**Kick-off: tracked hull cleaning robot**

Our customers clean hulls afloat in ports and marinas. They own their machines and pay for every repair, and divers are slow and costly for them. They want a tethered robot that swims to the hull, drives over it on tracks and cleans it. We plan 100 a year.

What it must do:
- Clean a strip 500 mm wide at 0.2 m/s, on the sides and the flat bottom of steel, aluminium and glass-fibre hulls, without cutting soft antifouling paint.
- Follow plating that is flat, or bulges in one direction with a radius of 15 m or more.
- Work at 30 m depth, IP68, in fresh and sea water.
- Carry an extra module of up to 1 kg, which brings its own float.
- Come up by itself if the power fails, and stop all motion within 1 s if commands are lost.

What it must fit:
- The deck supply: 400 V DC, 3.5 kW, through a 50 m tether 6.4 mm thick, whose cable grip ends in a 5 mm shackle. Crews haul the robot out by it, so allow twice its weight.
- The deck pump: rinse water at 10 bar. Its quick coupling takes a nipple with an M12 thread.
- Boat lockers: at most 850 x 560 x 360 mm, tether fitting included. Two people lift it, so 35 kg at most.

Upkeep: worn cleaning tools are changed on deck with one hand tool and nothing else taken off. Sealed drives run 1,500 h between overhauls.

Money: €12,000 to make, and no more than €50,000 of tooling for the whole machine.

We have a general machine and sheet-metal shop with welding and assembly. Around us are the usual suppliers of castings, forgings, mouldings, printed parts, extrusions, springs, coatings and circuit boards.

**Design reasoning**

**Holding on, and what that leaves for scrubbing**

Glass-fibre hulls rule out magnets, so thrust has to press the robot on. A flooded 300 W outrunner with a 61 mm propeller should give about 45 N; that is an estimate until I have it in a tank. One such thruster would not even balance the brushes' springs. Four give 180 N. The springs push back with 5 x 10 N, so the tracks keep 130 N. With a friction of 0.4 on slime, that is 52 N of grip.

This small number decides the brush. I allow 2.3 N·m for each of five discs, 11.5 N·m in all. A cross drum of 125 mm with that torque would push along the hull with 11.5 / 0.0625 = 184 N, and the tracks would slip. Discs only twist the robot, and left and right ones turn opposite ways.

Four 125 mm discs in one row span 500 mm, but they only touch, and leave stripes. I take five in two rows: two in front at 91 mm from the centre line, three behind at 0 and 187.5 mm. Their bristles reach out to the discs' edge, as a band 1 mm smaller would clean only 499 mm, and overlap by 34 and 28.5 mm. The tracks run behind them, inside the cleaned strip. Tracks outside it would make the robot more than 600 mm wide, against the 560 allowed.

Four more thrusters lie at 45 degrees at the corners, for swimming and steering. Together they push ahead with at most 4 x 45 x 0.707 = 127 N, as two of them then run in reverse, and can help the tracks.

**Discs that follow the plating**

On a bulge each track rides on its middle and rear rollers, and the front discs stand 491 mm ahead of the point midway between these. On a 15 m radius the hull falls away there by (491² - 50²) / 30,000 = 7.95 mm and slopes by 1.9 degrees. Each disc therefore slides 8 mm out and 5 mm in, and rocks 2 degrees on a spherical plain bearing at its centre. A stainless fork turns it. The fork's legs end level with the disc's underside. With the disc fully in they stand 5 mm below it, still 6 mm short of the bristles' tips, so that they don't cut paint. One M3 screw from below releases a disc.

**Seven drives from one motor**

For spares I want one motor in all sealed drives: 50 mm, 0.25 N·m, 5,000 rpm. A disc at 450 rpm needs 11 to 1. With two planetary stages straight above the disc, the drive stands 64 mm above its carrier, at z = 113. The front corner thrusters begin at z = 91.5, right above the outer discs. So the outer drives, and the front ones to match, have one stage of 5.5 to 1, stand 35 mm high further inboard, and drive by a 2 to 1 belt. They give 0.25 x 11 = 2.75 N·m before losses. The centre disc has free height, and gets the two-stage drive directly.

At the 3.5 N·m peak the belt pulls 3.5 / 0.0191 = 183 N. I choose AT3, 10 mm wide, on 40 and 20 teeth; about 200 N should be its limit there, which the supplier must confirm. Tensioned to 90 N a span, it loads the motor's shaft with 177 N, 14.3 mm outside two bearings 6 mm apart. The outer one takes 177 x 20.3 / 6 = 599 N. A 6901 bearing rated at 2,890 N then lasts about 2,060 h at 909 rpm.

Each track wheel moves the belt 250 mm a turn, so 0.2 m/s is 48 rpm. Through 64 to 1 the motor runs at 3,070 rpm. Grip limits the need to 26 N x 0.04 m = 1 N·m a side. The reducer is rated at 6 N·m, which leaves room for turning on the spot and for growth in the track. The belts are rubber on an aramid ply, with horns that drive and guide them.

Output shafts are 316 with a hard-chromed land for lip seals rated at 5 bar, against 3 bar at depth. Track and centre drives have two seals. The belted ones have height for one, and it lies inside the closed belt guard.

**Two dry housings in line**

The electronics need two tubes of 114 mm. Stacked, they would make the robot about 440 mm high with the tether arm up. Side by side, they would spread the side plates to at least 230 mm apart, right under the vertical thrusters. In line, they fit between two side plates 162 mm apart. At 30 m the 5.15 mm wall sees 0.3 x 57 / 5.15 = 3.3 MPa.

The rear housing keeps the 400 V to itself. Two 1,750 W converters on its water-cooled inner cap make 48 V, 73 A; all motors at their ratings take 71 A. That is a little too much for the deck supply, so while the brushes run the controller board caps each corner thruster at 4.5 A instead of 6.3. The motors then take 64 A, and the corner thrusters can still push with about 100 N. The controller board stops every motor 0.5 s after the last valid command. The leads of motors, cameras and lamps end in seventeen keyed plugs on the outer caps, and each tray draws out with its cap. The rear vertical thrusters' leads pass only 0.3 mm above their deck plates' edges, where they could chafe through. Each has a sleeve 0.25 mm thick shrunk on it there, which is bonded to the deck so that nothing rubs. It is of PVC, as glue doesn't hold on the usual polyolefin.

**A frame for a hundred a year**

Twelve kinds of nylon part, such as ducts, propellers and belt guards, could be injection moulded. Even at €5,000 a mould that is €60,000, more than the whole tooling budget. They are printed from nylon powder, and may have notches and hollows that a mould would resist. I spend tooling where printing would be too bulky or wrong in material: the vacuum-formed ABS shell, three foam floats and the track belt.

Most plates are laser-cut aluminium; the frame's are joined by cross members 9.5 mm thick with threads in their edges. The belly plate and the tracks' inner plates are 316, because weight down there keeps the robot upright. Stainless and aluminium together in sea water need zinc, so each side plate and each housing cap has an anode.

Twenty-two foam floats fill the spaces left over. I budget 31 kg for the robot. The pieces as drawn come to 27.0 kg and displace 27.3 litres, and I size the floats for that. Sea water lifts 0.7 kg more, so two removable weights of 0.3 kg go on the belly plate.

**Tether and hose**

Twice the weight is 2 x 31 x 9.81 = 610 N, and I allow half of it sideways. A solid 316 arm on a pivot takes the shackle. Sideways it sees 305 x 65 / 170 = 117 MPa where it leaves its socket, against 205. The tether's unloaded tail is tied to the arm, enters the shell in line with the pivot, where swinging only twists it, and plugs in at the stern. The rinse hose runs aft to an M12 nipple behind the tail.

**Assembly and service**

Drives, thrusters and housings are built and tested on the bench. The housings are lowered into the frame, and the tether's bridge and the clamps close round them; then come tracks, belly float, head, nose, decks, shell and tether arm, and the discs last. Four screws hold the shell. The front corner thrusters hide the head's screws, so shell and decks come off first; then four screws, four pins, its plugs and one hose clamp free the head.

**Check against the brief**

- Width: 2 x 187.5 + 125 = 500 mm over the bristles, but only if the outer tufts, whose holes end at 60.5 mm radius, flare by 2 mm. This is to be measured, and the holes slanted outward if they don't, as only 2 mm of disc lies outside them.
- Speed: 0.2 m/s, met by the gearing. Grip and brush torque are to be tested.
- Plating of 15 m radius: to be tested, as it takes practically all of the 8 mm and 1.9 of the 2 degrees. If a disc loses touch, the stems need longer slots and the forks longer legs, which reach only 2 mm into a disc that is fully out.
- Hull materials: met. Sides and flat bottom: not shown, as the robot must roll over to reach them. Its righting moment is to be worked out against the vertical thrusters' 180 N x 0.13 m = 23 N·m at most. Paint: no metal of the brushes reaches it while the bristles are longer than 6 mm, so they must be changed before that; wear of the paint is to be tested.
- Depth and IP68: to be pressure-tested. The single seal on four drives is the weak spot.
- Module: met. Two M5 bolts hold it on a strip that reaches 39 mm behind the left side plate, clear of plugs and leads, and a spare port waits for it. On deck, 1 kg there loads each of the strip's two M4 screws with 9.81 x 36 / 14 + 5 = 30 N.
- Rising on power failure: missed at the 31 kg budget, where it would sink. As drawn it is 0.3 kg light in fresh water. This is to be tested in a tank before release, with the tether's weight in water hung on it. First the floats must gain a litre for each kilogram that the finished robot, new foam included, weighs above 27.0, which is 4 litres at 31 kg; room for them has to be found. Without its weights it may hang about 6 degrees nose down.
- Stop on lost commands: the motors are cut after 0.5 s. There are no brakes, so whether the robot coasts to rest in the other 0.5 s is to be tested, swimming too. If not, the thrusters must first brake it in reverse.
- Supply: not shown, but just within reach with the corner thrusters' cap, if the tether's cores have 0.5 mm² or more, which is to be checked. Without the cap, 71 A x 48 V, 90 W of converter heat and 36 W of electronics make 3.53 kW, about 1 % too much even before the tether's own loss. With it, 64 A make 3.20 kW and leave 300 W for the tether, where such cores lose 8.75² x 3.5 = 268 W. The 32 W left over rest on estimated currents and cold copper, so the draw must be measured and the cap lowered to suit.
- Hauling: the 5.5 mm eye takes the shackle's pin, but the arm is 10 mm thick there, so the shackle's jaw is to be checked, and the arm flattened there if it doesn't pass. The arm holds; its welds, barrel, pivot screws, lugs and bridge are to be proof-pulled.
- Rinse connection: M12, met; hose and clamps are to be tested at 10 bar.
- Size: 748 x 500 x 326 mm with the arm upright and the discs hanging out, against 850 x 560 x 360, met.
- Mass: 31 kg budgeted of the 35 allowed, met; to be weighed.
- Disc change: one screw, met.
- 1,500 h: to be tested. The belt-loaded bearing's sum gives 2,060 h, but seals, bushes and gears have none yet.
- Cost and tooling: not costed; suppliers' quotes must settle both before release. One common motor, printed nylon and laser-cut plate serve them.

Besides the rising, one failed check stays open. Peaks overload the gear sets, with 1.75 N·m on a rating of 1.3 in the belted drives, 3.5 on 2.5 in the centre one and 7.5 on 6 in the tracks, so the controllers end them after 2 s. The gears' maker must confirm such peaks, or the limits come down to 2.6 N·m at the belted discs, 2.5 at the centre one and 6 at the tracks. One trade-off remains: the outer belt guards stand 6 mm past the head's side. The model still lacks the added float volume.

design.py (build123d, millimetres) builds the pieces and their assembly, and ends with product, the parts list, where each made piece names the folder of its shop programs. Its other words: bodies: what moves as one, the first standing still; joins: how the copies of a body hold; joints: a tree, each at 0 in the pose drawn; stops: copies that meet at the end of a range; couples: gears, screws, belts and cables; springs: their two ends; cables: drawn only; order: each copy with the way it comes from, and how far; show: about six seconds of the product at work; yearly: how many are made in a year; spec: the ratings, loads, sizes and flows of such a product; drives: what moves each axis; tools: tool points with their payload; balances: it walks, flies, swims or balances. Part 1 of 5:

FILE: design.py
"""Tracked hull cleaning robot: five disc brushes, two rubber tracks, eight thrusters, on a 400 V tether.

x points to the robot's left, y to its rear, z away from the hull.
"""
import math
from collections import namedtuple

from build123d import *


SIDES = (1, -1)  # left, right
UP, DOWN, AFT, FORE = (0, 0, 1), (0, 0, -1), (0, 1, 0), (0, -1, 0)
LOW = (Align.CENTER, Align.CENTER, Align.MIN)
HIGH = (Align.CENTER, Align.CENTER, Align.MAX)
SKIN, THIN, DECK_T, PLATE, THICK, BLOCK = 1.52, 3.04, 3.42, 4.76, 6.35, 9.53  # stock sheet and plate
PITCH = {3: 0.5, 4: 0.7, 5: 0.8, 6: 1, 10: 1, 12: 1, 16: 1.5, 20: 1.5}  # fine threads from M10 on, for the ports
CLEAR = {3: 3.4, 4: 4.5, 5: 5.5, 6: 6.6}
EDGE = 0.3  # broken edges and small lead-ins
LEAD_IN = 0.5

# ---- Frame
FRAME_IN = 81  # inner face of a side plate
FRAME_OUT = FRAME_IN + PLATE
DECK_Z = 163
DECK_TOP = DECK_Z + DECK_T
BELLY_TOP = 63
NOSE_Y, TAIL_Y = -334, 330
SIDE_OUTLINE = [(NOSE_Y + 5, DECK_Z, 1), (-237, 86, 4), (-216, 86, 30), (-130, 91, 60), (-50, 89, 30), (2, BELLY_TOP, 12), (272, BELLY_TOP, 6), (TAIL_Y, 88, 12), (TAIL_Y, DECK_Z, 3)]
SIDE_WINDOWS = [
    [(-303, 154, 5), (-245, 154, 3), (-245, 106, 4)],
    [(-238, 154, 3), (-194, 154, 4), (-226, 109, 3), (-238, 109, 3)],
    [(-181, 140, 10), (-136, 140, 10), (-160, 101, 4), (-200, 110, 5)],
    [(-2, 90, 5), (60, 90, 7), (62, 71, 7), (22, 71, 6)],
    [(140, 74, 3), (244, 98, 12), (272, 78, 9), (256, 69, 4)],
    [(-92, 146, 8), (-40, 146, 8), (-40, 106, 8), (-92, 106, 8)],
    [(2, 151, 8), (128, 151, 8), (128, 119, 8), (2, 119, 8)],
    [(185, 114, 1.5), (202, 128, 1.5), (209, 128, 1.5), (192, 114, 1.5)],
]
SIDE_CABLE_HOLE, CABLE_WAY = (-143, 151), 15  # a lead's plug passes
DECK_IN = 68
DECK_OUTLINE = [(DECK_IN, -300, 2), (FRAME_IN, -300, 2), (FRAME_IN, NOSE_Y, 1), (86, NOSE_Y, 2), (200, -208, 40), (197, -168, 8), (180, -150, 10), (180, -85, 20), (150, -40, 20), (150, 150, 20), (188, 186, 8), (188, 244, 4), (170, 298, 30), (140, TAIL_Y - 2, 20), (DECK_IN, TAIL_Y - 2, 3)]
DECK_WINDOWS = [[(94, -298, 3), (150, -236, 6), (124, -210, 6), (94, -210, 6)], *[[(94, y, 6), (140, y, 6), (140, y + 62, 6), (94, y + 62, 6)] for y in (-54, 16, 86)]]
BELLY_FRONT, BELLY_REAR, BELLY_NOTCH = 78, 262, (66, 137)
BELLY_WINDOW = (72, 160, 228)  # half width, from and to
BELLY_BEND_R = 6
LIP_IN, LIP_ANGLE, LIP_LEG = 76, 43, 42
BELLY_LEG = 25
BELLY_SLOTS, BELLY_SLOT = [(112, 108), (112, 190), (112, 240)], (44, 20)
TRACK_BOLTS_Y, TRACK_BOLTS_Z = (94, 152, 200, 252), 38
ANODE_AT, ANODE, ANODE_PITCH = (282, 138), (24, 50, 11.5), 30
HOSE_AT, HOSE_D, HOSE_HOLE = (-69, 74.5), 10, 12.2  # the spray hose runs aft through the rear saddles
HOSE_BAND, HOSE_EAR, HOSE_CLAMP_AT = (7, 0.6), (5, 3), 6  # an ear clamp on each tail, so far from the hose's end
BRACKET_Y, BRACKET_Z, BRACKET_EYE, BRACKET_R, BRACKET_LEG = TAIL_Y + 7, (90, 114), 26, 4, 32  # the hose's nipple stands clear behind the tail
BRACKET_SCREWS = [(307, 102), (321, 102)]
STRIP_ENDS, MODULE_AT, MODULE_BOLTS = (300, 369), (350, 102), 20  # on the left a strip carries the extra module by two bolts M5, so far apart

# ---- Pressure housings
HOUSING_Z = 130
HOUSING_Y = (-41, 211)  # control, power
TUBE_D, TUBE_BORE, TUBE_L = 114.3, 101.6, 170
SEAT_D, SEAT_L, MOUTH_D, MOUTH_L = 102.5, 23, 104, 7  # the O-rings pass the screw holes in the wider mouth
RELIEF_D, SEAT_RAMP = 104, 1.8  # between its seats a tube is bored out to save weight
CAP_FLANGE, CAP_SPIGOT, CAP_FLOOR, CAP_POCKET = 8, 22, 12, 84
CAP_GROOVES, CAP_GROOVE_W, CAP_GROOVE_D = (9, 15.5), 4.15, 97.7  # for O-rings 96 x 3
CAP_SCREW_IN, CAP_SCREW_ANGLES = 4.5, (90, 210, 330)
# Ports, seen from outside with the robot upright; those in pairs are given for one side. They leave 12 mm or more between two plugs' sleeves.
FRONT_PORTS = {"vertical": (34, 13), "horizontal": (15, 33), "front brush": (34, -13), "outer brush": (15, -33), "centre brush": (0, -12.5), "camera": (0, 12.5)}
REAR_PORTS = {"vertical": (34, 13), "horizontal": (34, -13), "track": (15, -33), "camera": (0, -12.5)}  # a camera shares its plug with its lamps
INLET_PORT, SPARE_PORT, REAR_VACUUM_PORT, DEPTH_PORT, VACUUM_PORT, LINK_RISE = (0, 19), (19, 31), (-19, 31), (24, 0), (-24, 0), 33
GLAND_H, GLAND_THREAD, GLAND_AF, PORT_THREAD, PORT_CORD = 13, 5, 14, 10, 1
PLUG_D, PLUG_AF, PLUG_SEAT, PLUG_TOP, LINK_NECK, LINK_REACH = 13, 12, 6, 20, 3.5, 13
INLET_D, INLET_H, INLET_AF = 20, 22, 24
POWER_LINK_D, SIGNAL_LINK_D = 11, 7  # cables 4 x 4 mm2 and 10 x 0.5 mm2
CAP_ANODE, CAP_ANODES_AT = (18, 8), [(17, 0), (17.5, -1), (0, 0), (0, 0)]
LINER_T, LINER_W = 1.5, 12
SADDLE_Y = (-105, -20, 148, 250)
SADDLE_R = TUBE_D / 2 + LINER_T - 0.15  # the clamps squeeze the liner
HORN_IN = FRAME_IN - BLOCK
SADDLE_SCREWS_Z = (106, 142)
DECK_SCREW_X = FRAME_IN - BLOCK / 2
CLAMP_SCREW_X, CLAMP_GAP, CLAMP_EAR, CLAMP_R = 65, 1, 26, 66
BELLY_SCREW_X = 50
TRAY_T, TRAY_W, TRAY_L, TRAY_FOOT, TRAY_EAR, TRAY_SCREW_X = BLOCK, 62, 136, 82, 10, 36
EARTH_AT, BOND_AT = (19, 11), [(-17, -17), (19, -30)]  # studs for the tether's earth core, and for the wire that bonds the converters' cap to it
TAG_T, TAG_REACH, TAG_H, LOCK_T, CAP_LOCK_T = 0.75, 6.2, 7, 0.5, 0.4
DRIVER, DRIVER_Y, MODULE_PITCH, SPOTFACE = (62, 54, 14), 51, (54, 44), 2
CONVERTER, CONVERTER_Z, CONVERTER_PITCH = (66, 24, 12), 12.5, 58
MODEM, MODEM_HOLES = (48, 40, 14), [(20, 0), (-20, 0)]
BOARD, BOARD_Y, BOARD_LIFT = (76, 56, 1.6), 108, 6
POWER_TERMINALS = {"converter 1": ((5.5, -21), (16.5, -21)), "converter 2": ((-5.5, -21), (-16.5, -21)), "front": ((-11, 1.5), (-22, 1.5)), "brush": ((0, 1.5), (22, -9.5)), "rear": ((11, 1.5), (22, 1.5))}  # plus, minus
BOARD_SOCKETS = [
    {"link": (-33, 6), "lamps": (-11, -22), "camera": (2, -22), "CAN": (33, -6.25), "depth": (-13, 22), "leak": (2, 22)},
    {"link": (-33, 6), "lamps": (-33, -11), "camera": (33, -1.5), "CAN": (33, -13.25), "interface": (33, 11.5), "leak": (25, 12)},
]
PROBE, PROBE_AT = (14, 6, 3), (-16, -29.5)

# ---- Shell: its own z stands on the rim's lower edge
SHELL_RISE, SHELL_Z = 1.7, 177
SHELL_WALL, SHELL_DRAFT, RIM_H, CREASE_R = 3, 3, 23, 4.5
SHELL_PLAN = [(87, -335, 25), (212, -205, 45), (217, 219, 8), (171, 342, 8)]
SPINE_FOOT, SPINE_BROW, SPINE_WAIST = (26, -331, RIM_H), (44, -191, 56.5), (47, -86)
VALLEY, WING_TIP, SPINE_TAIL = (82, -125, RIM_H), (226, 238, RIM_H), (174, 362, RIM_H)
OPENING_D = 74
POSTS, POST_D = [(100, -192), (100, 314)], 16

# ---- Nose and cameras
NOSE_FLOOR, NOSE_CHIN, NOSE_BACK, NOSE_HALF, NOSE_KNEE, NOSE_WALL = 120, -283, -187, 62, 152, 2.5
NOSE_SCREWS = [(-305, 158.5), (-301, 146), (-200, 158.5)]
WINDOW_Z, WINDOW_TOP, WINDOW_BOTTOM, WINDOW_H, PANE_T, PANE_LAP = 149, 38, 48, 26, 2, 2
CAMERA_D, CAMERA_L, LAMP_D, LAMP_L, LAMP_X = 20, 46, 11, 40, 17.5
CRADLE, CRADLE_AXIS, CRADLE_SCREW_X = (54, 20, 42), 26.5, 14
CRADLE_Y, CAMERA_OUT = (-268, 237), 26

# ---- Tether pivot
PIVOT_Y, PIVOT_Z = SADDLE_Y[1], 229.5
BARREL_D, BARREL_HALF = 12, 26.2
LUG_X, LUG_T, LUG_D, LUG_SCREWS_Z, JOURNAL_D = 26.5, THICK, 15, (199, 209), 9
FRICTION_GAP = 1.2  # an O-ring 1.5 under each pivot screw holds the arm up until the tether pulls
ARM_X, ARM_ANGLE, ARM_ROOT_D, ARM_TIP_D, ARM_TIP = 16, 31, 12, 10, 88
EYE_AT, EYE_D = 80, 5.5  # for the 5 mm shackle of the tether's cable grip
SOCKET_D, SOCKET_FROM, SOCKET_TO = 16, 2.5, 15  # along the arm, from the pivot
STOP_TOP, STOP_W, STOP_WINDOW, STOP_SCREWS_X = 222, 32, (10, 22), (4.5, -7.5)
STOP_EDGE = Vector(STOP_WINDOW[1] / 2, PIVOT_Z - STOP_TOP)
STOP_RISE = round(math.degrees(math.asin(SOCKET_D / 2 / STOP_EDGE.length) - math.atan2(STOP_EDGE.Y, STOP_EDGE.X)), 1)
ARM_SWING = [STOP_RISE - ARM_ANGLE, 180 - STOP_RISE - ARM_ANGLE]  # the socket lands on either end of the stop's window
PIVOT_SLOT = (77, 36)  # the shell lifts off over the barrel and the stop
# The tether's tail is tied to the arm and enters the shell on the pivot's axis, where the swing only twists it. From there it lies under the float
TETHER_D, TAIL_X, TAIL_JOG, TAIL_SIDE, TAIL_BEND_AT = 6.4, -50, (25, 110), 135, 30
GROMMET_HOLE, GROMMET_BORE, GROMMET_D, GROMMET_LIP = 12, 8, 16, 2
TIE_AT, TIE_W, TIE_T, TIE_HEAD = 60, 3.6, 1.1, (5.5, 4, 6)

# ---- Thrusters: z along the flow, from the duct's inner end toward the guard
DUCT_L, THROAT_R, DUCT_WALL = 36, 31.5, 3
GUARD_T, GUARD_HUB, GUARD_BOSS, SPOKE_W = 4, 16, (12, 1.5), 2.5
RIM_HOLES, RIM_HOLE_D, RIM_HOLE_PITCH = 4, 2.5, 9
THRUSTER_Z, THRUSTER_X, THRUSTER_Y = 126, 176, (-222, 236)  # the middle of each horizontal guard
PAD_SCREWS = [(x, z) for x in (-12, 12) for z in (10, 26)]
LIFT_AT = [(127, -119, 155.5), (132, 272, 171)]  # vertical thrusters
FOOT_R, FOOT_T, FOOT_ANGLES, LIFT_HOLE = 44, (4.6, 8.6), (90, 210, 330), 75
BASE_D, BASE_T, ARM_W, ARM_R, ARM_ANGLES = 40, 7, 6, THROAT_R + 1, (30, 150, 270)
TUBE_TOP, STATOR_TUBE, BUSH_SEAT = 23, 10, 5.5
OUTRUNNER_D, OUTRUNNER_L, AIR_GAP, END_TURNS = 28, 14, 0.3, 1.3  # outrunner size 2814
OUTRUNNER_TEETH, TOOTH_W, TOOTH_SHOE, YOKE_D, SLOT_MOUTH = 12, 3, 0.6, 14, 2
THRUST_D, THRUST_T, THRUST_PLAY, THRUST_COLLAR_T = 14, 1, 0.4, 1.21  # either bush's flange takes the 45 N with 0.32 MPa at 2.6 m/s
BELL_SHAFT, BELL_FLAT, THRUST_CLIP = 4, 1.5, -THRUST_T - THRUST_PLAY - THRUST_COLLAR_T
POD_L, LID_L, POD_SCREW_R, POD_SEAM = 36, 6.5, 14, (8, 0.8, 0.4)  # the seam: from the tip, wide and deep
LID_TURNS = (120, 240, 60, -60)  # each vertical thruster's cable leaves toward the frame
PROP_D, PROP_HUB, PROP_CAP, BELL_D, BELL_TOP, PROP_SCREW_R = 61, 37, 2, 34, 27, 9.5  # the screws end outside the thrust flange
PROP_PITCH = 76  # in its duct it takes 0.4 N m at 5000 rpm and gives about 45 N

# ---- Brushes
BRUSH_D, BRISTLE_H, DISC_T, BRISTLE_BORE = 125, 11, 10, 72
DISC_TOP = BRISTLE_H + DISC_T
SWATH = 500
FRONT_BRUSH, OUTER_BRUSH = (91, -314), ((SWATH - BRUSH_D) / 2, -218)
CENTRE_BRUSH = (0, OUTER_BRUSH[1])
TUFT_ROWS, TUFTS, TUFT_D, TUFT_DEEP = (41, 49.5, 58), 36, 5, 5  # staggered rows
FLOAT_UP, FLOAT_DOWN, TILT = 5, 8, 2  # each disc slides and tilts to lie on the hull
BALL_Z, BALL_BORE, BALL_D, BALL_W, BALL_RING_D, BALL_RING_W = 17, 6, 10, 6, 14, 4  # spherical plain bearing GE 6
WASHER_D, WASHER_T, DISC_LIP = 18, 1.2, 11
STEM_D, STEM_TOP, STEM_BORE, LINERS = 12, 56, 13, (6, 20)  # with its disc fully out a stem takes a bump of 1100 N
STEM_NECK, QUILL_D, QUILL_FLANGE, QUILL_GROOVE = 8, 16, 20, 15.2
FORK_T, FORK_W, FORK_HUB, FORK_R, FORK_BEND_R, FORK_ANGLES = 1.9, 8, 34, 26, 2, (0, 120, 240)
FORK_SLOT, FORK_SLOT_W = (26, 30), 8.6
FORK_Z = DISC_TOP + FLOAT_UP
PIN_D, SLOT_W = 3, 3.5
VENT_W, VENT_DEEP = 3.175, 1.5  # a groove along the stem lets water in and out of the centre shaft's blind bore
SPRING_D, SPRING_WIRE, SPRING_COILS, SPRING_FREE = 28.2, 1.2, 2, 35  # it presses with 10 N: 6 fully out, 12 fully in
SPRING_SEAT, SPRING_GROOVE = 12.8, 3.175

# ---- Head
HEAD_BOTTOM, HEAD_TOP = 28.5, 85.5
HEAD_FRONT, HEAD_STEP, HEAD_REAR = -338.5, -292, -203
HEAD_CORNERS = [(149, HEAD_STEP), (211, -229), (198, HEAD_REAR)]
FRONT_CORNERS = [(101, HEAD_FRONT), (149, HEAD_STEP - 1)]
COVER_R, RETURN_LEG = 1.6, 12  # folded edges are round
NOTCH_HALF, NOTCH_FRONT, NOTCH_R, RIM_W, RIM_END = 72, -283, 26, 4, -247
TALL_POST, SHORT_POST, STUD_FLANGE, STUD_L = 34, 14, 1.4, 8
CARRIER_TOP = HEAD_TOP - SKIN - STUD_FLANGE - TALL_POST
CARRIER_Z = CARRIER_TOP - PLATE
FRONT_TOP = CARRIER_TOP + SHORT_POST + STUD_FLANGE + SKIN
PRONG_X, PRONG_W, PRONG_END = 108, 20, -72  # two prongs of the carrier hold the bow float
PRONG_LINE = [(117, -192), (117, -182), (PRONG_X, -158), (PRONG_X, PRONG_END)]  # cranked round the driver's way to a shell screw
PRONG = [(x + s * PRONG_W / 2, y, 4) for s in SIDES for x, y in PRONG_LINE[::s]]
CARRIER_PLAN = [(98, -335, 6), (208, -227.5, 6), (195, -201.5, 4), *PRONG[:-1], (PRONG[-1][0], -202, 6), (40, -178, 20)]
CARRIER_WINDOW = (34, -304, -274)  # under the head float
HEAD_POSTS, FRONT_POSTS = [(132, -277), (99, -220)], [(40, -315), (117, -303)]
HANGER_Y, HANGER_W, HANGER_TOP, HANGER_PITCH = -215, 32, 117, 14
HANGER_SCREWS, HANGER_PINS, HANGER_PIN_D, HANGER_PIN_L = [(-208, 96), (-220, 104)], [(-226, 93), (-206, 111)], 4, 12  # the pins set the head level with the tracks
BELT_PITCH, PULLEY_TEETH, BELT_TEETH, BELT_W, BELT_CENTRES = 3, (40, 20), 67, 10, 54.7  # AT3; the brush's pulley, then the motor's
BELT_SLACKEN, BELT_TIGHTEN = 2.5, 0.8  # each spindle slides so far in the carrier's slots
PULLEY_H, PULLEY_FLANGE, PULLEY_FLANGE_T, PULLEY_DROP = BELT_W + 2, 22.4, 0.7, 6.6  # a pulley begins so far from its motor's face
PULLEY_RECESS_D, PULLEY_RECESS = 23, 4  # the brush's pulley reaches up round its spindle's lower bush
PULLEY_Z = CARRIER_TOP - PULLEY_DROP - PULLEY_H
BELT_Z = PULLEY_Z + PULLEY_H / 2
DRIVE_PIN_Z = BELT_Z - PULLEY_RECESS / 2
BELT_GUARD_R, BELT_GUARD_IN, BELT_GUARD_T = (22.4, 15.6), (21.2, 14.3), 1.2  # round each pulley; it stands 6 mm past the head's side
BELT_GUARD_SCREWS, BELT_GUARD_EAR, BELT_GUARD_ROOF_R = [(22, 24.5), (42, 22)], (9, 2), 12
FORK_CLEAR, FORK_SWEEP, PULLEY_CLEAR, COLLAR_CLEAR = 1, 36, 0.6, 1.3  # running room in and under a guard
BELT_ANGLES = (98, 196.5)  # from the front and the outer brush to its motor, left side
GLAND_ANGLES = (132, 105)
SPINDLE_W, SPINDLE_FOOT, SPINDLE_H, SPINDLE_SCREWS = 26, 24, 10.5, [(20, 9), (20, -9)]
SPINDLE_SPIGOT, SPINDLE_DROP, SPINDLE_BORE, SPINDLE_BUSH = 21, 8.2, 18, (8, 21, 1)  # a bush's length, flange and its thickness
CUP_D, CUP_BORE, CUP_TOP, CUP_FLOOR, CUP_NOTCH = 80, 74, 113, 18, 19.05
CUP_WAIST, CUP_WAIST_H, CUP_BUSH = 56, 14, 12
SPRAY_D, SPRAY_WALL, SPRAY_Y, SPRAY_X, SPRAY_END, SPRAY_R = 6.35, 0.9, -326, -54, -165, 19
SPRAY_START, JETS_X, JET_D, CLIPS_Y, CLIP_REACH, CLIP_T = 34, (-21, -7, 7, 21), 1.2, (-290, -206), 11, 0.8
SPRAY_Z = CARRIER_Z - CLIP_T - SPRAY_D / 2

# ---- Sealed gearmotors for brushes and tracks: z from the mounting face toward the cap
CAN_D, NOSE_D, NOSE_L, CAN_PCD = 56, 28, 6.2, 42
SHAFT_D, SHAFT_GROOVE, BEARING_D, BEARING_W = 12, 11.5, 24, 6  # bearings 6901
LAND_D, LAND_RAMP, SEAL_D, SEAL_W = 16, 0.9, 24, 4  # the seals' land is wider than the bearings' seat, so nothing is pressed over it
CHROME = 0.025
GROUND_D = LAND_D - 2 * CHROME  # the land is drawn as ground; its hard chrome brings it to size
GEAR_D, STATOR_D, STATOR_L, WINDING, ROTOR_D, ROTOR_BORE = 33, 50, 8, 4, 33.8, 26
MAGNET_L = STATOR_L + 1  # the magnets stand out of the stator toward the Hall latches
LID_BORE, LID_T, LID_SUNK, TRACK_LID_SUNK = 51, 4.6, 1.7, 1.9
LID_GROOVE, LID_GROOVE_W, LID_CORD = 49.2, 1.6, 1.2  # for an O-ring 49 x 1.2
WINDING_ROOM, CROWN_D = STATOR_D - 2.4, 46.8  # the retaining ring, closed for fitting, passes round a brush lid's crown
LID_RING_Z, CAN_RAMP, CAN_MOUTH, RING_GROOVE, RING_T = 1.9, (3.1, 4.4), 52, 53.6, 0.8  # the O-ring passes the ring's groove unsqueezed in the wider mouth
TANG_W, TANG_L, TANG_SLOT = 3.95, 10.6, 4.1  # the planet carrier's tang drops into its shaft's slot with 0.07 to 0.23 of room
CAN_GLAND_Z, CAN_FLAT, LID_GLAND_X, LEAD_HOLE_X, LEAD_HOLE = 8, 26.8, -6, 19.9, 5
GLAND_TAPPED, GLAND_RUN_OUT = 6, 2  # for a bottoming tap, so that the drill's point stops short of the ring gear's seat
HALL_BOARD, HALL_X = (14, 24, 0.8), -13
HALL_R, HALL_STEP = ROTOR_D / 2 - 1.2, 30  # the latches face the magnets' ends, with their pads clear of the windings
STATOR_BORE, SEAL_SHOULDER, SHOULDER_D = 35, 0.9, 20
ROTOR_BEARING, ROTOR_PLAY, COVER_T, ROTOR_GAP = (4, 9, 4), 0.2, 1, 0.4  # two bearings 684
SHIELD_T, SHIELD_SPIGOT, SHIELD_TURN, SHIELD_HOLE, CHAMBER_D, CHAMBER_H = 3, 2, 25, (16.5, 11), 47, 12  # a track motor's wiring chamber
MOTOR_SOCKET, MOTOR_SOCKET_X, MOTOR_PLUG_L, LEAD_BUSH_D = (10, 10, 6), 7, 8, 6
GEAR_MODULE, RING_TEETH, SUN_TEETH = 0.4, 72, 16  # one stage in a belted brush's can
BRUSH_RATIO, CENTRE_RATIO, TRACK_RATIO = 1 + RING_TEETH / SUN_TEETH, 11, 64  # the belts double the first
LID_ROOM, SHIELD_ROOM = 9.6, 13.4  # from a stator's seat to the rim of a brush lid, and to a track motor's end shield
Stack = namedtuple("Stack", "seals head seat gear gear_top stator shield lid end")


def stack(seals, gear_length, head=2.5, chamber=0):
    """head: how far the output shaft reaches into the reducer."""
    seat = seals * SEAL_W - NOSE_L + SEAL_SHOULDER
    gear = seat + 2 * BEARING_W
    stator = gear + gear_length + COVER_T + ROTOR_GAP
    room, sunk = (SHIELD_ROOM, TRACK_LID_SUNK) if chamber else (LID_ROOM, LID_SUNK)
    lid = stator + room + chamber
    return Stack(seals, head, seat, gear, gear + gear_length, stator, stator + room, lid, lid + LID_T + sunk)


# One, two and three stages. A belted brush's one seal lies inside its closed guard.
BRUSH_STACK, CENTRE_STACK, TRACK_STACK = stack(1, 7), stack(2, 14), stack(2, 28, 4, SHIELD_T + CHAMBER_H)

# ---- Tracks
TRACK_X, TRACK_W, WHEEL_Z, IDLER_Y = 189, 50, 45, -49
LINK, SPROCKET_TEETH, RUN_LINKS = 25, 10, 15
WHEELBASE = LINK * RUN_LINKS
SPROCKET_Y = IDLER_Y + WHEELBASE
WHEEL_R, BAND_R = 37.5, 42
TREAD_ROOT, TREAD_TIP = 17, 9
CORD_R, CORD_T, CORD_W = 39.8, 0.8, 48  # the ply on the pitch line; one edge stands on the mould's floor
HORN_D, HORN_W, GROOVE_W, POCKET_D = 8.4, 11, 13, 9.525
ROLLERS_Y, ROLLER_OFF, ROLLER_PIN_D = (27, 127, 227), 26, 9
ROLLER_D = 2 * (WHEEL_R - ROLLER_OFF)
WHEEL_W, WHEEL_PLAY = 43, 1.25  # the belt overhangs the outer plate
WHEEL_IN, TRACK_GAP = TRACK_X - TRACK_W / 2, WHEEL_W + 2 * WHEEL_PLAY
INNER_PLATE_X, OUTER_PLATE_X = WHEEL_IN - WHEEL_PLAY - THICK, WHEEL_IN + WHEEL_W + WHEEL_PLAY
TIP_R, PLATE_HALF, LUG_R, PLATE_KNEES, TENSION = 13, 28, 7.5, (4, 242), 8
SPEED_SLOTS, SPEED_SLOT_W = [(-11, 62, 59), (-9, 36, 45), (-9, 1, 31)], 3.5
CHEVRON, CHEVRON_Y, CHEVRON_PITCH, CHEVRONS, CHEVRON_W = [(0, 61), (11, 50), (-12, 27)], 104, 29.5, 6, 5
HUB_CAP_D, HUB_CAP_T, HUB_CAP_STUD, SPANNER_HOLES = 25, 3, 11, 9
FLANGE_D, FLANGE_Z, FLANGE_T, FLANGE_PCD = 76, 33, 5, 67
TRACK_DRIVE_X = INNER_PLATE_X + FLANGE_Z
TRACK_SHAFT_END = TRACK_DRIVE_X - (OUTER_PLATE_X + THIN + 0.5)
KEY, KEY_Z, KEY_DEEP = (4, 4, 10), -12.2, 2.5  # DIN 6885
SPROCKET_W, SPROCKET_WEB, SPROCKET_BORE = WHEEL_W - 1, 11, 59
INNER_WINDOWS, INNER_WINDOW = [(-1, 44), (55, 44), (123, 42), (176, 32), (226, 36)], (30, 8)  # each by its middle and length

# ---- Floats of rigid closed-cell foam, each sealed with epoxy paint
# Without its trim weights the robot weighs 27.0 kg, cables and paint and all, and displaces 27.3 litres. So it comes up by itself when the power
# fails: 0.3 kg light in fresh water, and 0.5 kg in sea water with both weights on, where it floats upright and level.
# That holds only as drawn: at the budgeted 31 kg it would sink, and the floats still lack the 4 litres for that.
FLOAT_LIFT, FLOAT_GAP, FLOAT_RIM_GAP, FLOAT_FOOT = 3, 0.1, 2, DECK_TOP + 2  # it is bonded to the shell's roof, and is free at the rim and the deck
SKIRT_PLAN, SKIRT_DRAFT = [(81, -326, 25), (201, -202.5, 45), (205, 216, 20), (160, 333, 20)], 15
WATER_R, TUNNEL_FRONT, CLAMP_POCKET_R = TUBE_D / 2 + 3.5, -152, 75  # water flows round the housings
WING_SECTION, WING_Y = [(89, DECK_Z), (89, 115), (178, 155), (178, DECK_Z)], (-76, 166)
BAY_FOOT, BAY_PLAY = 92, 1.5
NOSE_FLOAT_Y, NOSE_FLOAT_IN = (-280, -189), 29
KEEL_Z, KEEL_KNEE, KEEL_SLOPE, SKID_T, SKID_RAMP = 14, 132, 15, 2, 48  # the two lowest floats ride on skids of ABS
KEEL_PLAN = [(72, -4, 8), (72, 80, 4), (144.5, 80, 6), (144.5, 286, 6), (108, 296, 6), (108, 314, 8)]
KEEL_HUMPS, HUMP_TOP = [(38, 2, 134), (60, BELLY_WINDOW[1] + 2, BELLY_WINDOW[2] - 2)], 69  # half width, from and to; above them the water reaches the converters' cap
KEEL_NOTCH, KEEL_SCREWS, KEEL_POST = (43, 194), [(30, 150), (108, 215)], 20
BOW_SCREWS, POST_HOLE, WELL_D, BOW_LIP = [(PRONG_X, -130), (PRONG_X, -82)], 12, 19, 5
TRACK_FLOAT_T, TRACK_FLOAT_HALF, TRACK_FLOAT_PLAY = 22, 31.5, 2.5
HEAD_FLOAT_T = 14
HEAD_FLOAT_PLAN = [(75, -334, 3), (75, -295, 3), (48, -284, 5), (48, -266, 4)]
CHEEK_SECTION, CHEEK_H = [(138, -289), (148, -289), (199, -237), (166, -239), (157, -255), (138, -264)], 33
BOW_PLAN, BOW_BEVEL = [(160, -151, 8), (160, -138, 8), (86, 10, 10)], 5
BOW_ROOF, BOW_GROOVE = [(-130, 62), (10, 23)], (-58, 22, -88, 27)  # the hose's groove: x, width, end and floor
TRIM, TRIM_AT, TRIM_PITCH = (22, 180, BLOCK), (135, 170), 90


# ---------------------------------------------------------------- sketches and features that pieces share
def polar(r, angle, about=(0, 0)):
    return about[0] + r * math.cos(math.radians(angle)), about[1] + r * math.sin(math.radians(angle))


def both_sides(points):
    """The left half of an outline, followed by its mirror image."""
    return [*points, *[(-x, *rest) for x, *rest in reversed(points)]]


def paired(points):
    return [(s * x, *rest) for x, *rest in points for s in SIDES]


def outline(corners, plane=Plane.XY):
    """A sketch through corners (x, y) or (x, y, radius)."""
    with BuildSketch(plane) as sketch:
        with BuildLine():
            Polyline(*[c[:2] for c in corners], close=True)
        make_face()
        for x, y, radius in (c for c in corners if len(c) == 3):
            fillet(sketch.vertices().sort_by_distance((x, y, 0))[0], radius)
    return sketch.sketch


def across_middle(half, start, end):
    """A rounded rectangle that lies evenly about the y axis."""
    return outline(both_sides([(half, start, 5), (half, end, 5)]))


def half_section(profile):
    """A turned piece's section from corners (diameter, z) or (diameter, z, chamfer); a negative chamfer is a radius."""
    with BuildSketch(Plane.XZ) as sketch:
        with BuildLine():
            Polyline(*[(c[0] / 2, c[1]) for c in profile], close=True)
        make_face()
        for d, z, size in (c for c in profile if len(c) == 3):
            corner = sketch.vertices().sort_by_distance((d / 2, z, 0))[0]
            chamfer(corner, size) if size > 0 else fillet(corner, -size)
    return sketch.sketch


def ring(outer, bore, length, z=0):
    return [(bore, z), (outer, z), (outer, z + length), (bore, z + length)]


Bore = namedtuple("Bore", "at along d depth thread thread_depth sink reamed", defaults=(0, 0, 0, False))


def drilled(at, along, d, depth, sink=0, reamed=False):
    return Bore(at, along, d, depth, 0, 0, sink, reamed)


def tapped(at, along, m, depth, run_out=3):
    """A thread so deep, drilled run_out pitches deeper."""
    return Bore(at, along, m - PITCH[m], depth + run_out * PITCH[m], m, depth)


def holes(bores):
    """What drill, tap and countersink take out."""
    cuts = []
    for b in bores:
        mouth = b.thread or b.d
        profile = [(0, 0), *([(b.sink, 0), (mouth, (b.sink - mouth) / 2)] if b.sink else [(mouth, 0)])]
        profile += [(b.thread, b.thread_depth), (b.d, b.thread_depth)] if b.thread else []
        with BuildPart() as cut:
            revolve(half_section([*profile, (b.d, b.depth), (0, b.depth + 0.3 * b.d)]), Axis.Z)
        cuts.append(Plane(b.at, z_dir=b.along) * cut.part)
    return cuts


Flange = namedtuple("Flange", "start end angle leg")


def flanges(folds, t, r):
    """Flanges folded down from a sheet that lies on z = 0; the sheet is to the left of each line."""
    solids = []
    for f in folds:
        along = Vector(*f.end) - Vector(*f.start)
        out = along.normalized().cross(Vector(UP))
        arc = lambda radius, share: polar(radius, 90 - share * f.angle, (0, -r))
        tips = [polar(f.leg, -f.angle, arc(radius, 1)) for radius in (r, r + t)]
        with BuildPart() as flange:
            with BuildSketch(Plane(f.start, x_dir=out, z_dir=-along)):
                with BuildLine():
                    ThreePointArc(arc(r, 0), arc(r, 0.5), arc(r, 1))
                    Polyline(arc(r, 1), *tips, arc(r + t, 1))
                    ThreePointArc(arc(r + t, 1), arc(r + t, 0.5), arc(r + t, 0))
                    Line(arc(r + t, 0), arc(r, 0))
                make_face()
            extrude(amount=along.length, dir=along.normalized())
        solids.append(flange.part)
    return solids


def folded_sheet(face, folds, t, r):
    """A sheet with its flanges, its cut edges broken on both faces"""
    middles = [(Vector(*f.start) + Vector(*f.end)) / 2 for f in folds]
    with BuildPart() as sheet:
        extrude(face, t, dir=UP)
        chamfer([e for e in sheet.edges().filter_by(Plane.XY) if not e.is_closed and all(e.distance_to(m) > t + EDGE for m in middles)], EDGE)
        for flange, middle in zip(flanges(folds, t, r), middles):
            root = flange.faces().sort_by_distance(middle + Vector(0, 0, t / 2))[0]
            add(flange.chamfer(EDGE, None, [e for e in flange.edges() - root.edges() if not math.isclose(e.length, t)]))
    return sheet.part


def inset(corners, by):
    """The corners of an anticlockwise outline whose edge k has moved in by by[k]."""
    moved = []
    for k, here in enumerate(corners):
        a, b = (Vector(*here) - Vector(*corners[k - 1])).normalized(), (Vector(*corners[(k + 1) % len(corners)]) - Vector(*here)).normalized()
        point = Vector(*here) + (b * by[k - 1] - a * by[k]) / a.cross(b).Z
        moved.append((point.X, point.Y))
    return moved


def fold(a, b, leg, angle=90, relief=0.3):
    """A flange along the edge a to b, a little short of both corners."""
    step = (Vector(*b) - Vector(*a)).normalized() * relief
    return Flange((a[0] + step.X, a[1] + step.Y), (b[0] - step.X, b[1] - step.Y), angle, leg)


def facing(at, z_dir, x_dir=None):
    return Plane(at, x_dir=x_dir, z_dir=z_dir).location


def spot(place, *point):
    return tuple(round(v, 3) for v in (place * Pos(*point)).position)


def way(place, *direction):
    return tuple(round(v, 5) for v in (place * Pos(*direction)).position - place.position)


# ---------------------------------------------------------------- frame
HANGER_SCREWS_Y = [HANGER_Y + s * HANGER_PITCH / 2 for s in SIDES]
SIDE_SCREWS = [*[(y, z) for y in SADDLE_Y for z in SADDLE_SCREWS_Z], *HANGER_SCREWS]
ANODE_SCREWS = [(ANODE_AT[0] + e * ANODE_PITCH / 2, ANODE_AT[1]) for e in SIDES]
SIDE_HOLES = [
    *[drilled((y, z, PLATE), DOWN, 3.2, PLATE + 1) for y, z in NOSE_SCREWS],
    *[drilled((y, z, PLATE), DOWN, HANGER_PIN_D, PLATE + 1) for y, z in HANGER_PINS],
    *[tapped((y, z, PLATE), DOWN, 4, PLATE + 1.5) for y, z in ANODE_SCREWS + BRACKET_SCREWS],
]


def make_side_plate():
    with BuildPart() as plate:
        with BuildSketch():
            add(outline(SIDE_OUTLINE))
            for window in SIDE_WINDOWS:
                add(outline(window), mode=Mode.SUBTRACT)
            with Locations(*SIDE_SCREWS):
                Circle(CLEAR[5] / 2, mode=Mode.SUBTRACT)
            with Locations(SIDE_CABLE_HOLE):
                Circle(CABLE_WAY / 2, mode=Mode.SUBTRACT)
        extrude(amount=PLATE)
        add(holes(SIDE_HOLES), mode=Mode.SUBTRACT)
    return plate.part


BRACKET_FOLDS = [fold(*[(BRACKET_R - FRAME_OUT, -z) for z in BRACKET_Z], BRACKET_LEG, relief=0)]
BRACKET_HOLES = [drilled((-FRAME_OUT - DECK_T, -z, y - BRACKET_Y), (1, 0, 0), CLEAR[4], DECK_T + 1) for y, z in BRACKET_SCREWS]


def bracket_face():
    """Drawn in the robot's x and -z."""
    (x, z), r, heel = HOSE_AT, BRACKET_EYE / 2, BRACKET_R - FRAME_OUT
    with BuildSketch() as face:
        add(outline([(heel, -BRACKET_Z[1]), (x, -BRACKET_Z[1], 5), (x + r, -BRACKET_Z[0], 10), (x + r, r - z, 10), (heel, r - z, 10)]))
        with Locations((x, -z)):
            Circle(HOSE_HOLE / 2, mode=Mode.SUBTRACT)
    return face.sketch


def make_hose_bracket():
    with BuildPart() as bracket:
        extrude(bracket_face(), DECK_T, dir=UP)
        add(flanges(BRACKET_FOLDS, DECK_T, BRACKET_R))
        add(holes(BRACKET_HOLES), mode=Mode.SUBTRACT)
    return bracket.part


def make_module_bracket():
    """A flat strip on the left side plate; the extra module is bolted to it behind the tail."""
    (start, end), (low, high) = STRIP_ENDS, BRACKET_Z
    bolts = [(MODULE_AT[0] + e * MODULE_BOLTS / 2, MODULE_AT[1]) for e in SIDES]
    with BuildPart() as strip:
        with BuildSketch():
            add(outline([(start, low, 4), (end, low, 4), (end, high, 4), (start, high, 4)]))
            for places, d in ((BRACKET_SCREWS, CLEAR[4]), (bolts, CLEAR[5])):
                with Locations(*places):
                    Circle(d / 2, mode=Mode.SUBTRACT)
        extrude(amount=DECK_T)
    return strip.part


# Thrusters in the order front left, front right, rear left, rear right; a horizontal duct's own y points up.
SIDE_THRUSTERS = [facing((s * THRUSTER_X, y, THRUSTER_Z), (s, e, 0), (-e, s, 0)) * Pos(0, 0, -DUCT_L) for y, e in zip(THRUSTER_Y, (-1, 1)) for s in SIDES]
LIFT_THRUSTERS = [Pos(s * x, y, z) for x, y, z in LIFT_AT for s in SIDES]
LIDS = [p * Rot(0, 0, turn) for p, turn in zip(LIFT_THRUSTERS, LID_TURNS)]
THRUSTERS = SIDE_THRUSTERS + [p * Rot(0, 0, 180 * bool(turn % 120)) for p, turn in zip(LIDS, LID_TURNS)]
PAD_Y = DECK_Z - THRUSTER_Z
POD_CABLE_Z, POD_CABLE_D, POTTED_AT = -22, 4.5, 16.5
DECK_CABLE_HOLES = [spot(p, 0, 0, POD_CABLE_Z)[:2] for p in SIDE_THRUSTERS[::2]]
DECK_HOLES = [
    *[drilled((*spot(p, x, 0, z)[:2], DECK_T), DOWN, 3.2, DECK_T + 1) for p in SIDE_THRUSTERS[::2] for x, z in PAD_SCREWS],
    *[tapped((*polar(FOOT_R, a, at), DECK_T), DOWN, 3, DECK_T + 1) for at in LIFT_AT for a in FOOT_ANGLES],
]


def make_deck_plate():
    with BuildPart() as deck:
        with BuildSketch():
            add(outline(DECK_OUTLINE))
            for window in DECK_WINDOWS:
                add(outline(window), mode=Mode.SUBTRACT)
            with Locations(*[at[:2] for at in LIFT_AT]):
                Circle(LIFT_HOLE / 2, mode=Mode.SUBTRACT)
            with Locations(*[(x - 6, y) for x, y in DECK_CABLE_HOLES]):
                SlotOverall(27, CABLE_WAY, mode=Mode.SUBTRACT)  # thruster cables
            with Locations(*[(DECK_SCREW_X, y) for y in SADDLE_Y]):
                Circle(CLEAR[4] / 2, mode=Mode.SUBTRACT)
            with Locations(*POSTS):
                Circle(CLEAR[5] / 2, mode=Mode.SUBTRACT)
        extrude(amount=DECK_T)
        add(holes(DECK_HOLES), mode=Mode.SUBTRACT)
    return deck.part


def member_holes(clamp_side):
    """A cross member's threads for side plates, deck plates and the clamp above it (1) or under it (-1)."""
    mid = BLOCK / 2
    bores = []
    for s in SIDES:
        bores += [tapped((s * FRAME_IN, z - HOUSING_Z, mid), (-s, 0, 0), 5, BLOCK + 2 if (z - HOUSING_Z) * clamp_side > 0 else 11) for z in SADDLE_SCREWS_Z]
        bores += [tapped((s * DECK_SCREW_X, DECK_Z - HOUSING_Z, mid), FORE, 4, 10.5), tapped((s * CLAMP_SCREW_X, -clamp_side * CLAMP_GAP, mid), (0, -clamp_side, 0), 4, 10)]
    return bores


FRONT_SADDLE_HOLES = member_holes(1)
REAR_SADDLE_HOLES = [*FRONT_SADDLE_HOLES, *[tapped((s * BELLY_SCREW_X, BELLY_TOP - HOUSING_Z, BLOCK / 2), AFT, 5, 13) for s in SIDES]]
STOP_Z = STOP_TOP - THICK
BRIDGE_HOLES = [
    *member_holes(-1),
    *[tapped((s * LUG_X, z - HOUSING_Z, BLOCK / 2), (-s, 0, 0), 4, 11) for s in SIDES for z in LUG_SCREWS_Z],
    *[tapped((x, STOP_Z - HOUSING_Z, BLOCK / 2), FORE, 5, 11) for x in STOP_SCREWS_X],
]
MEMBER_TOP, KEEL_HALF, BRIDGE_SHOULDER = DECK_Z - HOUSING_Z, 24, 67


def make_member(corners, bores, hose=False):
    """A cross member between the side plates, about the housing's axis."""
    with BuildPart() as member:
        with BuildSketch():
            add(outline(both_sides(corners)))
            Circle(SADDLE_R, mode=Mode.SUBTRACT)
            if hose:
                with Locations((HOSE_AT[0], HOSE_AT[1] - HOUSING_Z)):
                    Circle(HOSE_HOLE / 2, mode=Mode.SUBTRACT)
        extrude(amount=BLOCK)
        add(holes(bores), mode=Mode.SUBTRACT)
    return member.part


def make_saddle(foot, bores, hose=False):
    return make_member([*foot, (FRAME_IN, MEMBER_TOP), (HORN_IN, MEMBER_TOP), (HORN_IN, -CLAMP_GAP)], bores, hose)


def make_front_saddle():
    return make_saddle([(KEEL_HALF, BELLY_TOP - HOUSING_Z, 10), (FRAME_IN, BAY_FOOT - HOUSING_Z)], FRONT_SADDLE_HOLES)


def make_rear_saddle():
    return make_saddle([(FRAME_IN, BELLY_TOP - HOUSING_Z)], REAR_SADDLE_HOLES, hose=True)


def make_tether_bridge():
    """An arch over the control housing that carries the tether's pull into both side plates"""
    legs = [(HORN_IN, CLAMP_GAP), (HORN_IN, -MEMBER_TOP), (FRAME_IN, -MEMBER_TOP), (FRAME_IN, MEMBER_TOP), (BRIDGE_SHOULDER, MEMBER_TOP, 2)]
    ledge = LUG_SCREWS_Z[0] - LUG_D / 2 - 0.5 - HOUSING_Z
    return make_member([*legs, (LUG_X + LUG_T + 2, ledge), (LUG_X, ledge), (LUG_X, STOP_Z - HOUSING_Z, 1)], BRIDGE_HOLES)


CLAMP_HOLES = [
    *[drilled((s * CLAMP_SCREW_X, CLAMP_EAR, BLOCK / 2), FORE, CLEAR[4], CLAMP_EAR) for s in SIDES],
    tapped((CLIP_REACH, CLAMP_R, BLOCK / 2), FORE, 4, 10.5),
]

def make_housing_clamp():
    with BuildPart() as clamp:
        with BuildSketch():
            Circle(CLAMP_R)
            Rectangle(2 * (HORN_IN - 1), 2 * CLAMP_EAR)
            RectangleRounded(2 * CLIP_REACH + 14, 2 * CLAMP_R, 1)  # a seat for the tether's clip
            Circle(SADDLE_R, mode=Mode.SUBTRACT)
            with Locations((0, CLAMP_GAP)):
                Rectangle(2 * FRAME_IN, FRAME_IN, align=(Align.CENTER, Align.MAX), mode=Mode.SUBTRACT)
        extrude(amount=BLOCK)
        add(holes(CLAMP_HOLES), mode=Mode.SUBTRACT)
    return clamp.part


BELLY_Z = BELLY_TOP - PLATE
BELLY_HALF = INNER_PLATE_X - PLATE - BELLY_BEND_R
BELLY_FOLDS = [
    fold((BELLY_HALF, BELLY_FRONT), (BELLY_HALF, BELLY_REAR), BELLY_LEG, relief=0),
    fold((-BELLY_HALF, BELLY_REAR), (-BELLY_HALF, BELLY_FRONT), BELLY_LEG, relief=0),
    fold((LIP_IN, BELLY_FRONT), (BELLY_HALF - 5, BELLY_FRONT), LIP_LEG, LIP_ANGLE, 0),
    fold((5 - BELLY_HALF, BELLY_FRONT), (-LIP_IN, BELLY_FRONT), LIP_LEG, LIP_ANGLE, 0),
]
BELLY_SCREWS = paired([(BELLY_SCREW_X, y) for y in SADDLE_Y[2:]])
TRIM_SCREWS = paired([(TRIM_AT[0], TRIM_AT[1] + e * TRIM_PITCH / 2) for e in SIDES])
BELLY_HOLES = [
    *[drilled((s * INNER_PLATE_X, y, TRACK_BOLTS_Z - BELLY_Z), (-s, 0, 0), CLEAR[6], PLATE + 1) for s in SIDES for y in TRACK_BOLTS_Y],
    *[tapped((x, y, PLATE), DOWN, 4, PLATE + 1.5) for x, y in paired(KEEL_SCREWS) + TRIM_SCREWS],
    *[drilled((s * CRADLE_SCREW_X, CRADLE_Y[1], PLATE), DOWN, 3.2, PLATE + 1) for s in SIDES],
]


def belly_face():
    with BuildSketch() as face:
        add(outline(both_sides([(*BELLY_NOTCH, 10), (BELLY_NOTCH[0], BELLY_FRONT + 10, 5), (LIP_IN, BELLY_FRONT), (BELLY_HALF, BELLY_FRONT), (BELLY_HALF, BELLY_REAR)])))
        add(across_middle(*BELLY_WINDOW), mode=Mode.SUBTRACT)
        with Locations(*paired(BELLY_SLOTS)):
            SlotOverall(*BELLY_SLOT, mode=Mode.SUBTRACT)
        with Locations(*BELLY_SCREWS):
            Circle(CLEAR[5] / 2, mode=Mode.SUBTRACT)
    return face.sketch


def make_belly_plate():
    """Carries both tracks on its side flanges; in stainless steel it is the robot's keel too."""
    with BuildPart() as belly:
        add(folded_sheet(belly_face(), BELLY_FOLDS, PLATE, BELLY_BEND_R))
        add(holes(BELLY_HOLES), mode=Mode.SUBTRACT)
    return belly.part


# ---------------------------------------------------------------- shell
SHELL_AT = Pos(0, 0, SHELL_Z) * Rot(SHELL_RISE, 0, 0)
WAIST = (*SPINE_WAIST, RIM_H + (SPINE_BROW[2] - RIM_H) * (SPINE_TAIL[1] - SPINE_WAIST[1]) / (SPINE_TAIL[1] - SPINE_BROW[1]))
OPENINGS = paired([spot(SHELL_AT.inverse(), x, y, z + DUCT_L)[:2] for x, y, z in LIFT_AT])
PIVOT_IN_SHELL = spot(SHELL_AT.inverse(), 0, PIVOT_Y, PIVOT_Z - BARREL_D / 2)[1]


def facet(a, b, c, depth=0, s=1):
    """The plane through three corners on side s, moved inward by depth."""
    a, b, c = (Vector(s * x, y, z) for x, y, z in (a, b, c))
    normal = (b - a).cross(c - a).normalized()
    normal *= math.copysign(1, normal.Z)
    return Plane(a - normal * depth, z_dir=normal)


def across(a, b, depth=0):
    return facet(a, b, (-a[0], *a[1:]), depth)


def shell_form(depth, bottom, rim_gap):
    """All that lies so deep under the shell's outside: a flat, a front spine and a rear spine."""
    top, brow = across(SPINE_BROW, SPINE_TAIL, depth), across(SPINE_FOOT, SPINE_BROW, depth)
    pair = lambda *corners: [facet(*corners, depth, s) for s in SIDES]
    cheeks = pair(SPINE_FOOT, SPINE_BROW, VALLEY)
    roofs = [
        [Plane.XY.offset(RIM_H - depth)],
        [top, brow, *cheeks, *pair(SPINE_BROW, WAIST, VALLEY)],
        [top, *pair(WAIST, VALLEY, WING_TIP), *pair(WAIST, WING_TIP, SPINE_TAIL)],
    ]
    with BuildSketch(Plane.XY.offset(bottom)) as plan:
        add(outline(both_sides(SHELL_PLAN)))
        offset(amount=-depth - rim_gap - bottom * math.tan(math.radians(SHELL_DRAFT)))
    lumps = []
    for planes in roofs:
        with BuildPart() as lump:
            extrude(plan.sketch, SPINE_BROW[2] + 4 - bottom, dir=UP, taper=SHELL_DRAFT)
            for plane in planes:
                split(bisect_by=plane, keep=Keep.BOTTOM)
        lumps.append(lump.part)
    with BuildPart() as form:
        add(lumps)
    return form.part


def rounded_form(depth, bottom, rim_gap=0):
    with BuildPart() as form:
        add(shell_form(CREASE_R, bottom, rim_gap))
        offset(amount=CREASE_R - depth, kind=Kind.ARC)
        split(bisect_by=Plane.XY.offset(bottom), keep=Keep.TOP)
    return form.part


def pivot_slot():
    """With a notch in its right end for the tail's grommet"""
    with BuildSketch() as slot:
        RectangleRounded(*PIVOT_SLOT, 5)
        with Locations((TAIL_X / 2, 0)):
            SlotCenterToCenter(-TAIL_X, GROMMET_HOLE)
    return slot.sketch


def make_shell():
    with BuildPart() as shell:
        add(rounded_form(0, 0))
        add(rounded_form(SHELL_WALL, -1), mode=Mode.SUBTRACT)
        with BuildSketch():
            with Locations(*OPENINGS):
                Circle(OPENING_D / 2)
            with Locations((0, PIVOT_IN_SHELL)):
                add(pivot_slot())
        extrude(amount=SPINE_BROW[2], mode=Mode.SUBTRACT)
    return shell.part


POST_HOLES = [tapped((0, 0, 0), UP, 5, 14)]
POST_ROOFS = [Plane(Pos(-x, -y, -DECK_TOP) * SHELL_AT * roof.location) for (x, y), roof in zip(POSTS, (Plane.XY.offset(RIM_H - SHELL_WALL), across(SPINE_BROW, SPINE_TAIL, SHELL_WALL)))]


def make_post(roof):
    with BuildPart() as post:
        Cylinder(POST_D / 2, 60, align=LOW)
        split(bisect_by=roof, keep=Keep.BOTTOM)
        add(holes(POST_HOLES), mode=Mode.SUBTRACT)
    return post.part


def make_front_post():
    return make_post(POST_ROOFS[0])


def make_rear_post():
    return make_post(POST_ROOFS[1])


# ---------------------------------------------------------------- nose and cameras
NOSE_SLOPE = (NOSE_CHIN - NOSE_Y) / (DECK_TOP - NOSE_FLOOR)
WINDOW_AT = Plane((0, NOSE_CHIN - NOSE_SLOPE * (WINDOW_Z - NOSE_FLOOR), WINDOW_Z), x_dir=(1, 0, 0), z_dir=(0, -1, -NOSE_SLOPE))


def window_outline(lap=0):
    return outline(both_sides([(WINDOW_BOTTOM / 2 + lap, -WINDOW_H / 2 - lap, 2), (WINDOW_TOP / 2 + lap, WINDOW_H / 2 + lap, 5)]))


def nose_form(wall):
    half, top = FRAME_IN - wall, DECK_TOP + wall
    with BuildPart() as form:
        section = both_sides([(NOSE_HALF - wall / 2, NOSE_FLOOR + wall), (half, NOSE_KNEE + wall / 3), (half, top)])
        extrude(outline(section, Plane.XZ.offset(-NOSE_BACK - wall)), NOSE_BACK - NOSE_Y + wall, dir=FORE)
        split(bisect_by=WINDOW_AT.offset(-wall), keep=Keep.BOTTOM)
    return form.part


def make_nose_fairing():
    with BuildPart() as nose:
        add(nose_form(0))
        add(nose_form(NOSE_WALL), mode=Mode.SUBTRACT)
        with Locations((0, DECK_OUTLINE[0][1] - 6, DECK_Z - 0.2)):  # it passes under the deck plates
            Box(2 * FRAME_IN + 2, 200, 10, align=(Align.CENTER, Align.MIN, Align.MIN), mode=Mode.SUBTRACT)
        for s in SIDES:
            with Locations(*[facing((s * FRAME_IN, y, z), (-s, 0, 0)) for y, z in NOSE_SCREWS]):
                Cylinder(3.5, 10, align=LOW)
                Cylinder(1.15, 10, align=LOW, mode=Mode.SUBTRACT)
        extrude(WINDOW_AT.offset(-1) * window_outline(PANE_LAP + 2), 3.5, dir=-WINDOW_AT.z_dir)
        extrude(WINDOW_AT * window_outline(PANE_LAP), PANE_T, dir=-WINDOW_AT.z_dir, mode=Mode.SUBTRACT)
        extrude(WINDOW_AT * window_outline(), 8, dir=-WINDOW_AT.z_dir, mode=Mode.SUBTRACT)
        with Locations(*paired([(CRADLE_SCREW_X, CRADLE_Y[0], NOSE_FLOOR)])):
            Cylinder(1.6, NOSE_WALL, align=LOW, mode=Mode.SUBTRACT)
    return nose.part


def make_window():
    with BuildPart() as pane:
        extrude(window_outline(PANE_LAP - 0.2), PANE_T, dir=UP)
    return pane.part


CRADLE_SEATS = [(0, CAMERA_D), (LAMP_X, LAMP_D), (-LAMP_X, LAMP_D)]


def make_camera_cradle():
    """Holds a camera and two lamps, each by a set screw; they look along -y."""
    with BuildPart() as cradle:
        with BuildSketch(Plane.XZ):
            add(outline(both_sides([(CRADLE_SCREW_X + 6, 0), (CRADLE[0] / 2, 16, 4), (CRADLE[0] / 2, CRADLE[2], 5)])))
            for x, d in CRADLE_SEATS:
                with Locations((x, CRADLE_AXIS)):
                    Circle(d / 2 + 0.05, mode=Mode.SUBTRACT)
        extrude(amount=CRADLE[1] / 2, both=True)
        with Locations(*paired([(CRADLE_SCREW_X, 0, 0)])):
            Cylinder(1.15, 10, align=LOW, mode=Mode.SUBTRACT)
        with Locations(*[(x, 0, CRADLE_AXIS) for x, _ in CRADLE_SEATS]):
            Cylinder(2, CRADLE[2], align=LOW, mode=Mode.SUBTRACT)  # for threaded inserts M3
    return cradle.part


# ---------------------------------------------------------------- tether pivot
LUG_HOLES = [drilled((0, 0, LUG_T), DOWN, JOURNAL_D + 0.1, LUG_T + 2, reamed=True)]


def make_tether_lug():
    with BuildPart() as lug:
        with BuildSketch():
            length = PIVOT_Z - LUG_SCREWS_Z[0]
            with Locations((0, -length / 2)):
                SlotCenterToCenter(length, LUG_D, rotation=90)
            with Locations(*[(0, z - PIVOT_Z) for z in LUG_SCREWS_Z]):
                Circle(CLEAR[4] / 2, mode=Mode.SUBTRACT)
        extrude(amount=LUG_T)
        add(holes(LUG_HOLES), mode=Mode.SUBTRACT)
    return lug.part


STOP_HOLES = [drilled((x, 0, THICK), DOWN, CLEAR[5], THICK + 1, sink=11.2) for x in STOP_SCREWS_X]


def make_arm_stop():
    """Lies on the bridge between the lugs, level with the shell, and takes the arm at both ends of its swing."""
    with BuildPart() as stop:
        with BuildSketch():
            RectangleRounded(2 * BARREL_HALF, STOP_W, 3)
            with Locations((ARM_X, 0)):
                RectangleRounded(*STOP_WINDOW, 1, mode=Mode.SUBTRACT)
        extrude(amount=THICK)
        add(holes(STOP_HOLES), mode=Mode.SUBTRACT)
    return stop.part


BARREL_PROFILE = [(0, -BARREL_HALF), (BARREL_D, -BARREL_HALF, LEAD_IN), (BARREL_D, BARREL_HALF, LEAD_IN), (0, BARREL_HALF)]
BARREL_HOLES = [tapped((0, 0, s * BARREL_HALF), (0, 0, -s), 6, 9.5) for s in SIDES]


def make_tether_barrel():
    with BuildPart() as barrel:
        revolve(half_section(BARREL_PROFILE), Axis.Z)
        add(holes(BARREL_HOLES), mode=Mode.SUBTRACT)
    return barrel.part


JOURNAL_L = LUG_X + LUG_T + FRICTION_GAP - BARREL_HALF
PIVOT_STUD, PIVOT_HEAD = 7.8, 13
PIVOT_PROFILE = [
    (0, -PIVOT_STUD), (6, -PIVOT_STUD, 0.7), (6, -1.6), (4.6, -1.6), (4.6, 0), (JOURNAL_D, 0), (JOURNAL_D, JOURNAL_L),
    (PIVOT_HEAD, JOURNAL_L), (PIVOT_HEAD, JOURNAL_L + 2.5, 0.8), (0, JOURNAL_L + 2.5),
]
PIVOT_HOLES = [drilled((s * 4, 0, JOURNAL_L + 2.5), DOWN, 2, 1.4) for s in SIDES]  # for a pin spanner


def make_pivot_screw():
    with BuildPart() as screw:
        revolve(half_section(PIVOT_PROFILE), Axis.Z)
        add(holes(PIVOT_HOLES), mode=Mode.SUBTRACT)
    return screw.part


SOCKET_PROFILE = [(ARM_ROOT_D + 0.1, SOCKET_FROM), (SOCKET_D, SOCKET_FROM), (SOCKET_D, SOCKET_TO, LEAD_IN), (ARM_ROOT_D + 0.1, SOCKET_TO, EDGE)]
COPE_D = BARREL_D + 0.04


def make_tether_socket():
    """Coped to sit on the barrel, and welded all round to the barrel and to the arm."""
    with BuildPart() as socket:
        revolve(half_section(SOCKET_PROFILE), Axis.Z)
        Cylinder(COPE_D / 2, 2 * SOCKET_D, rotation=(0, 90, 0), mode=Mode.SUBTRACT)
    return socket.part


ARM_PROFILE = [(0, BARREL_D / 2), (ARM_ROOT_D, BARREL_D / 2, LEAD_IN), (ARM_ROOT_D, SOCKET_TO + 8), (ARM_TIP_D, ARM_TIP - 2 * (ARM_TIP - EYE_AT)), (ARM_TIP_D, ARM_TIP, -2), (0, ARM_TIP)]
ARM_HOLES = [drilled((ARM_TIP_D / 2, 0, EYE_AT), (-1, 0, 0), EYE_D, ARM_TIP_D + 1)]
TAIL_OFF = (ARM_TIP_D + TETHER_D) / 2 + 0.4
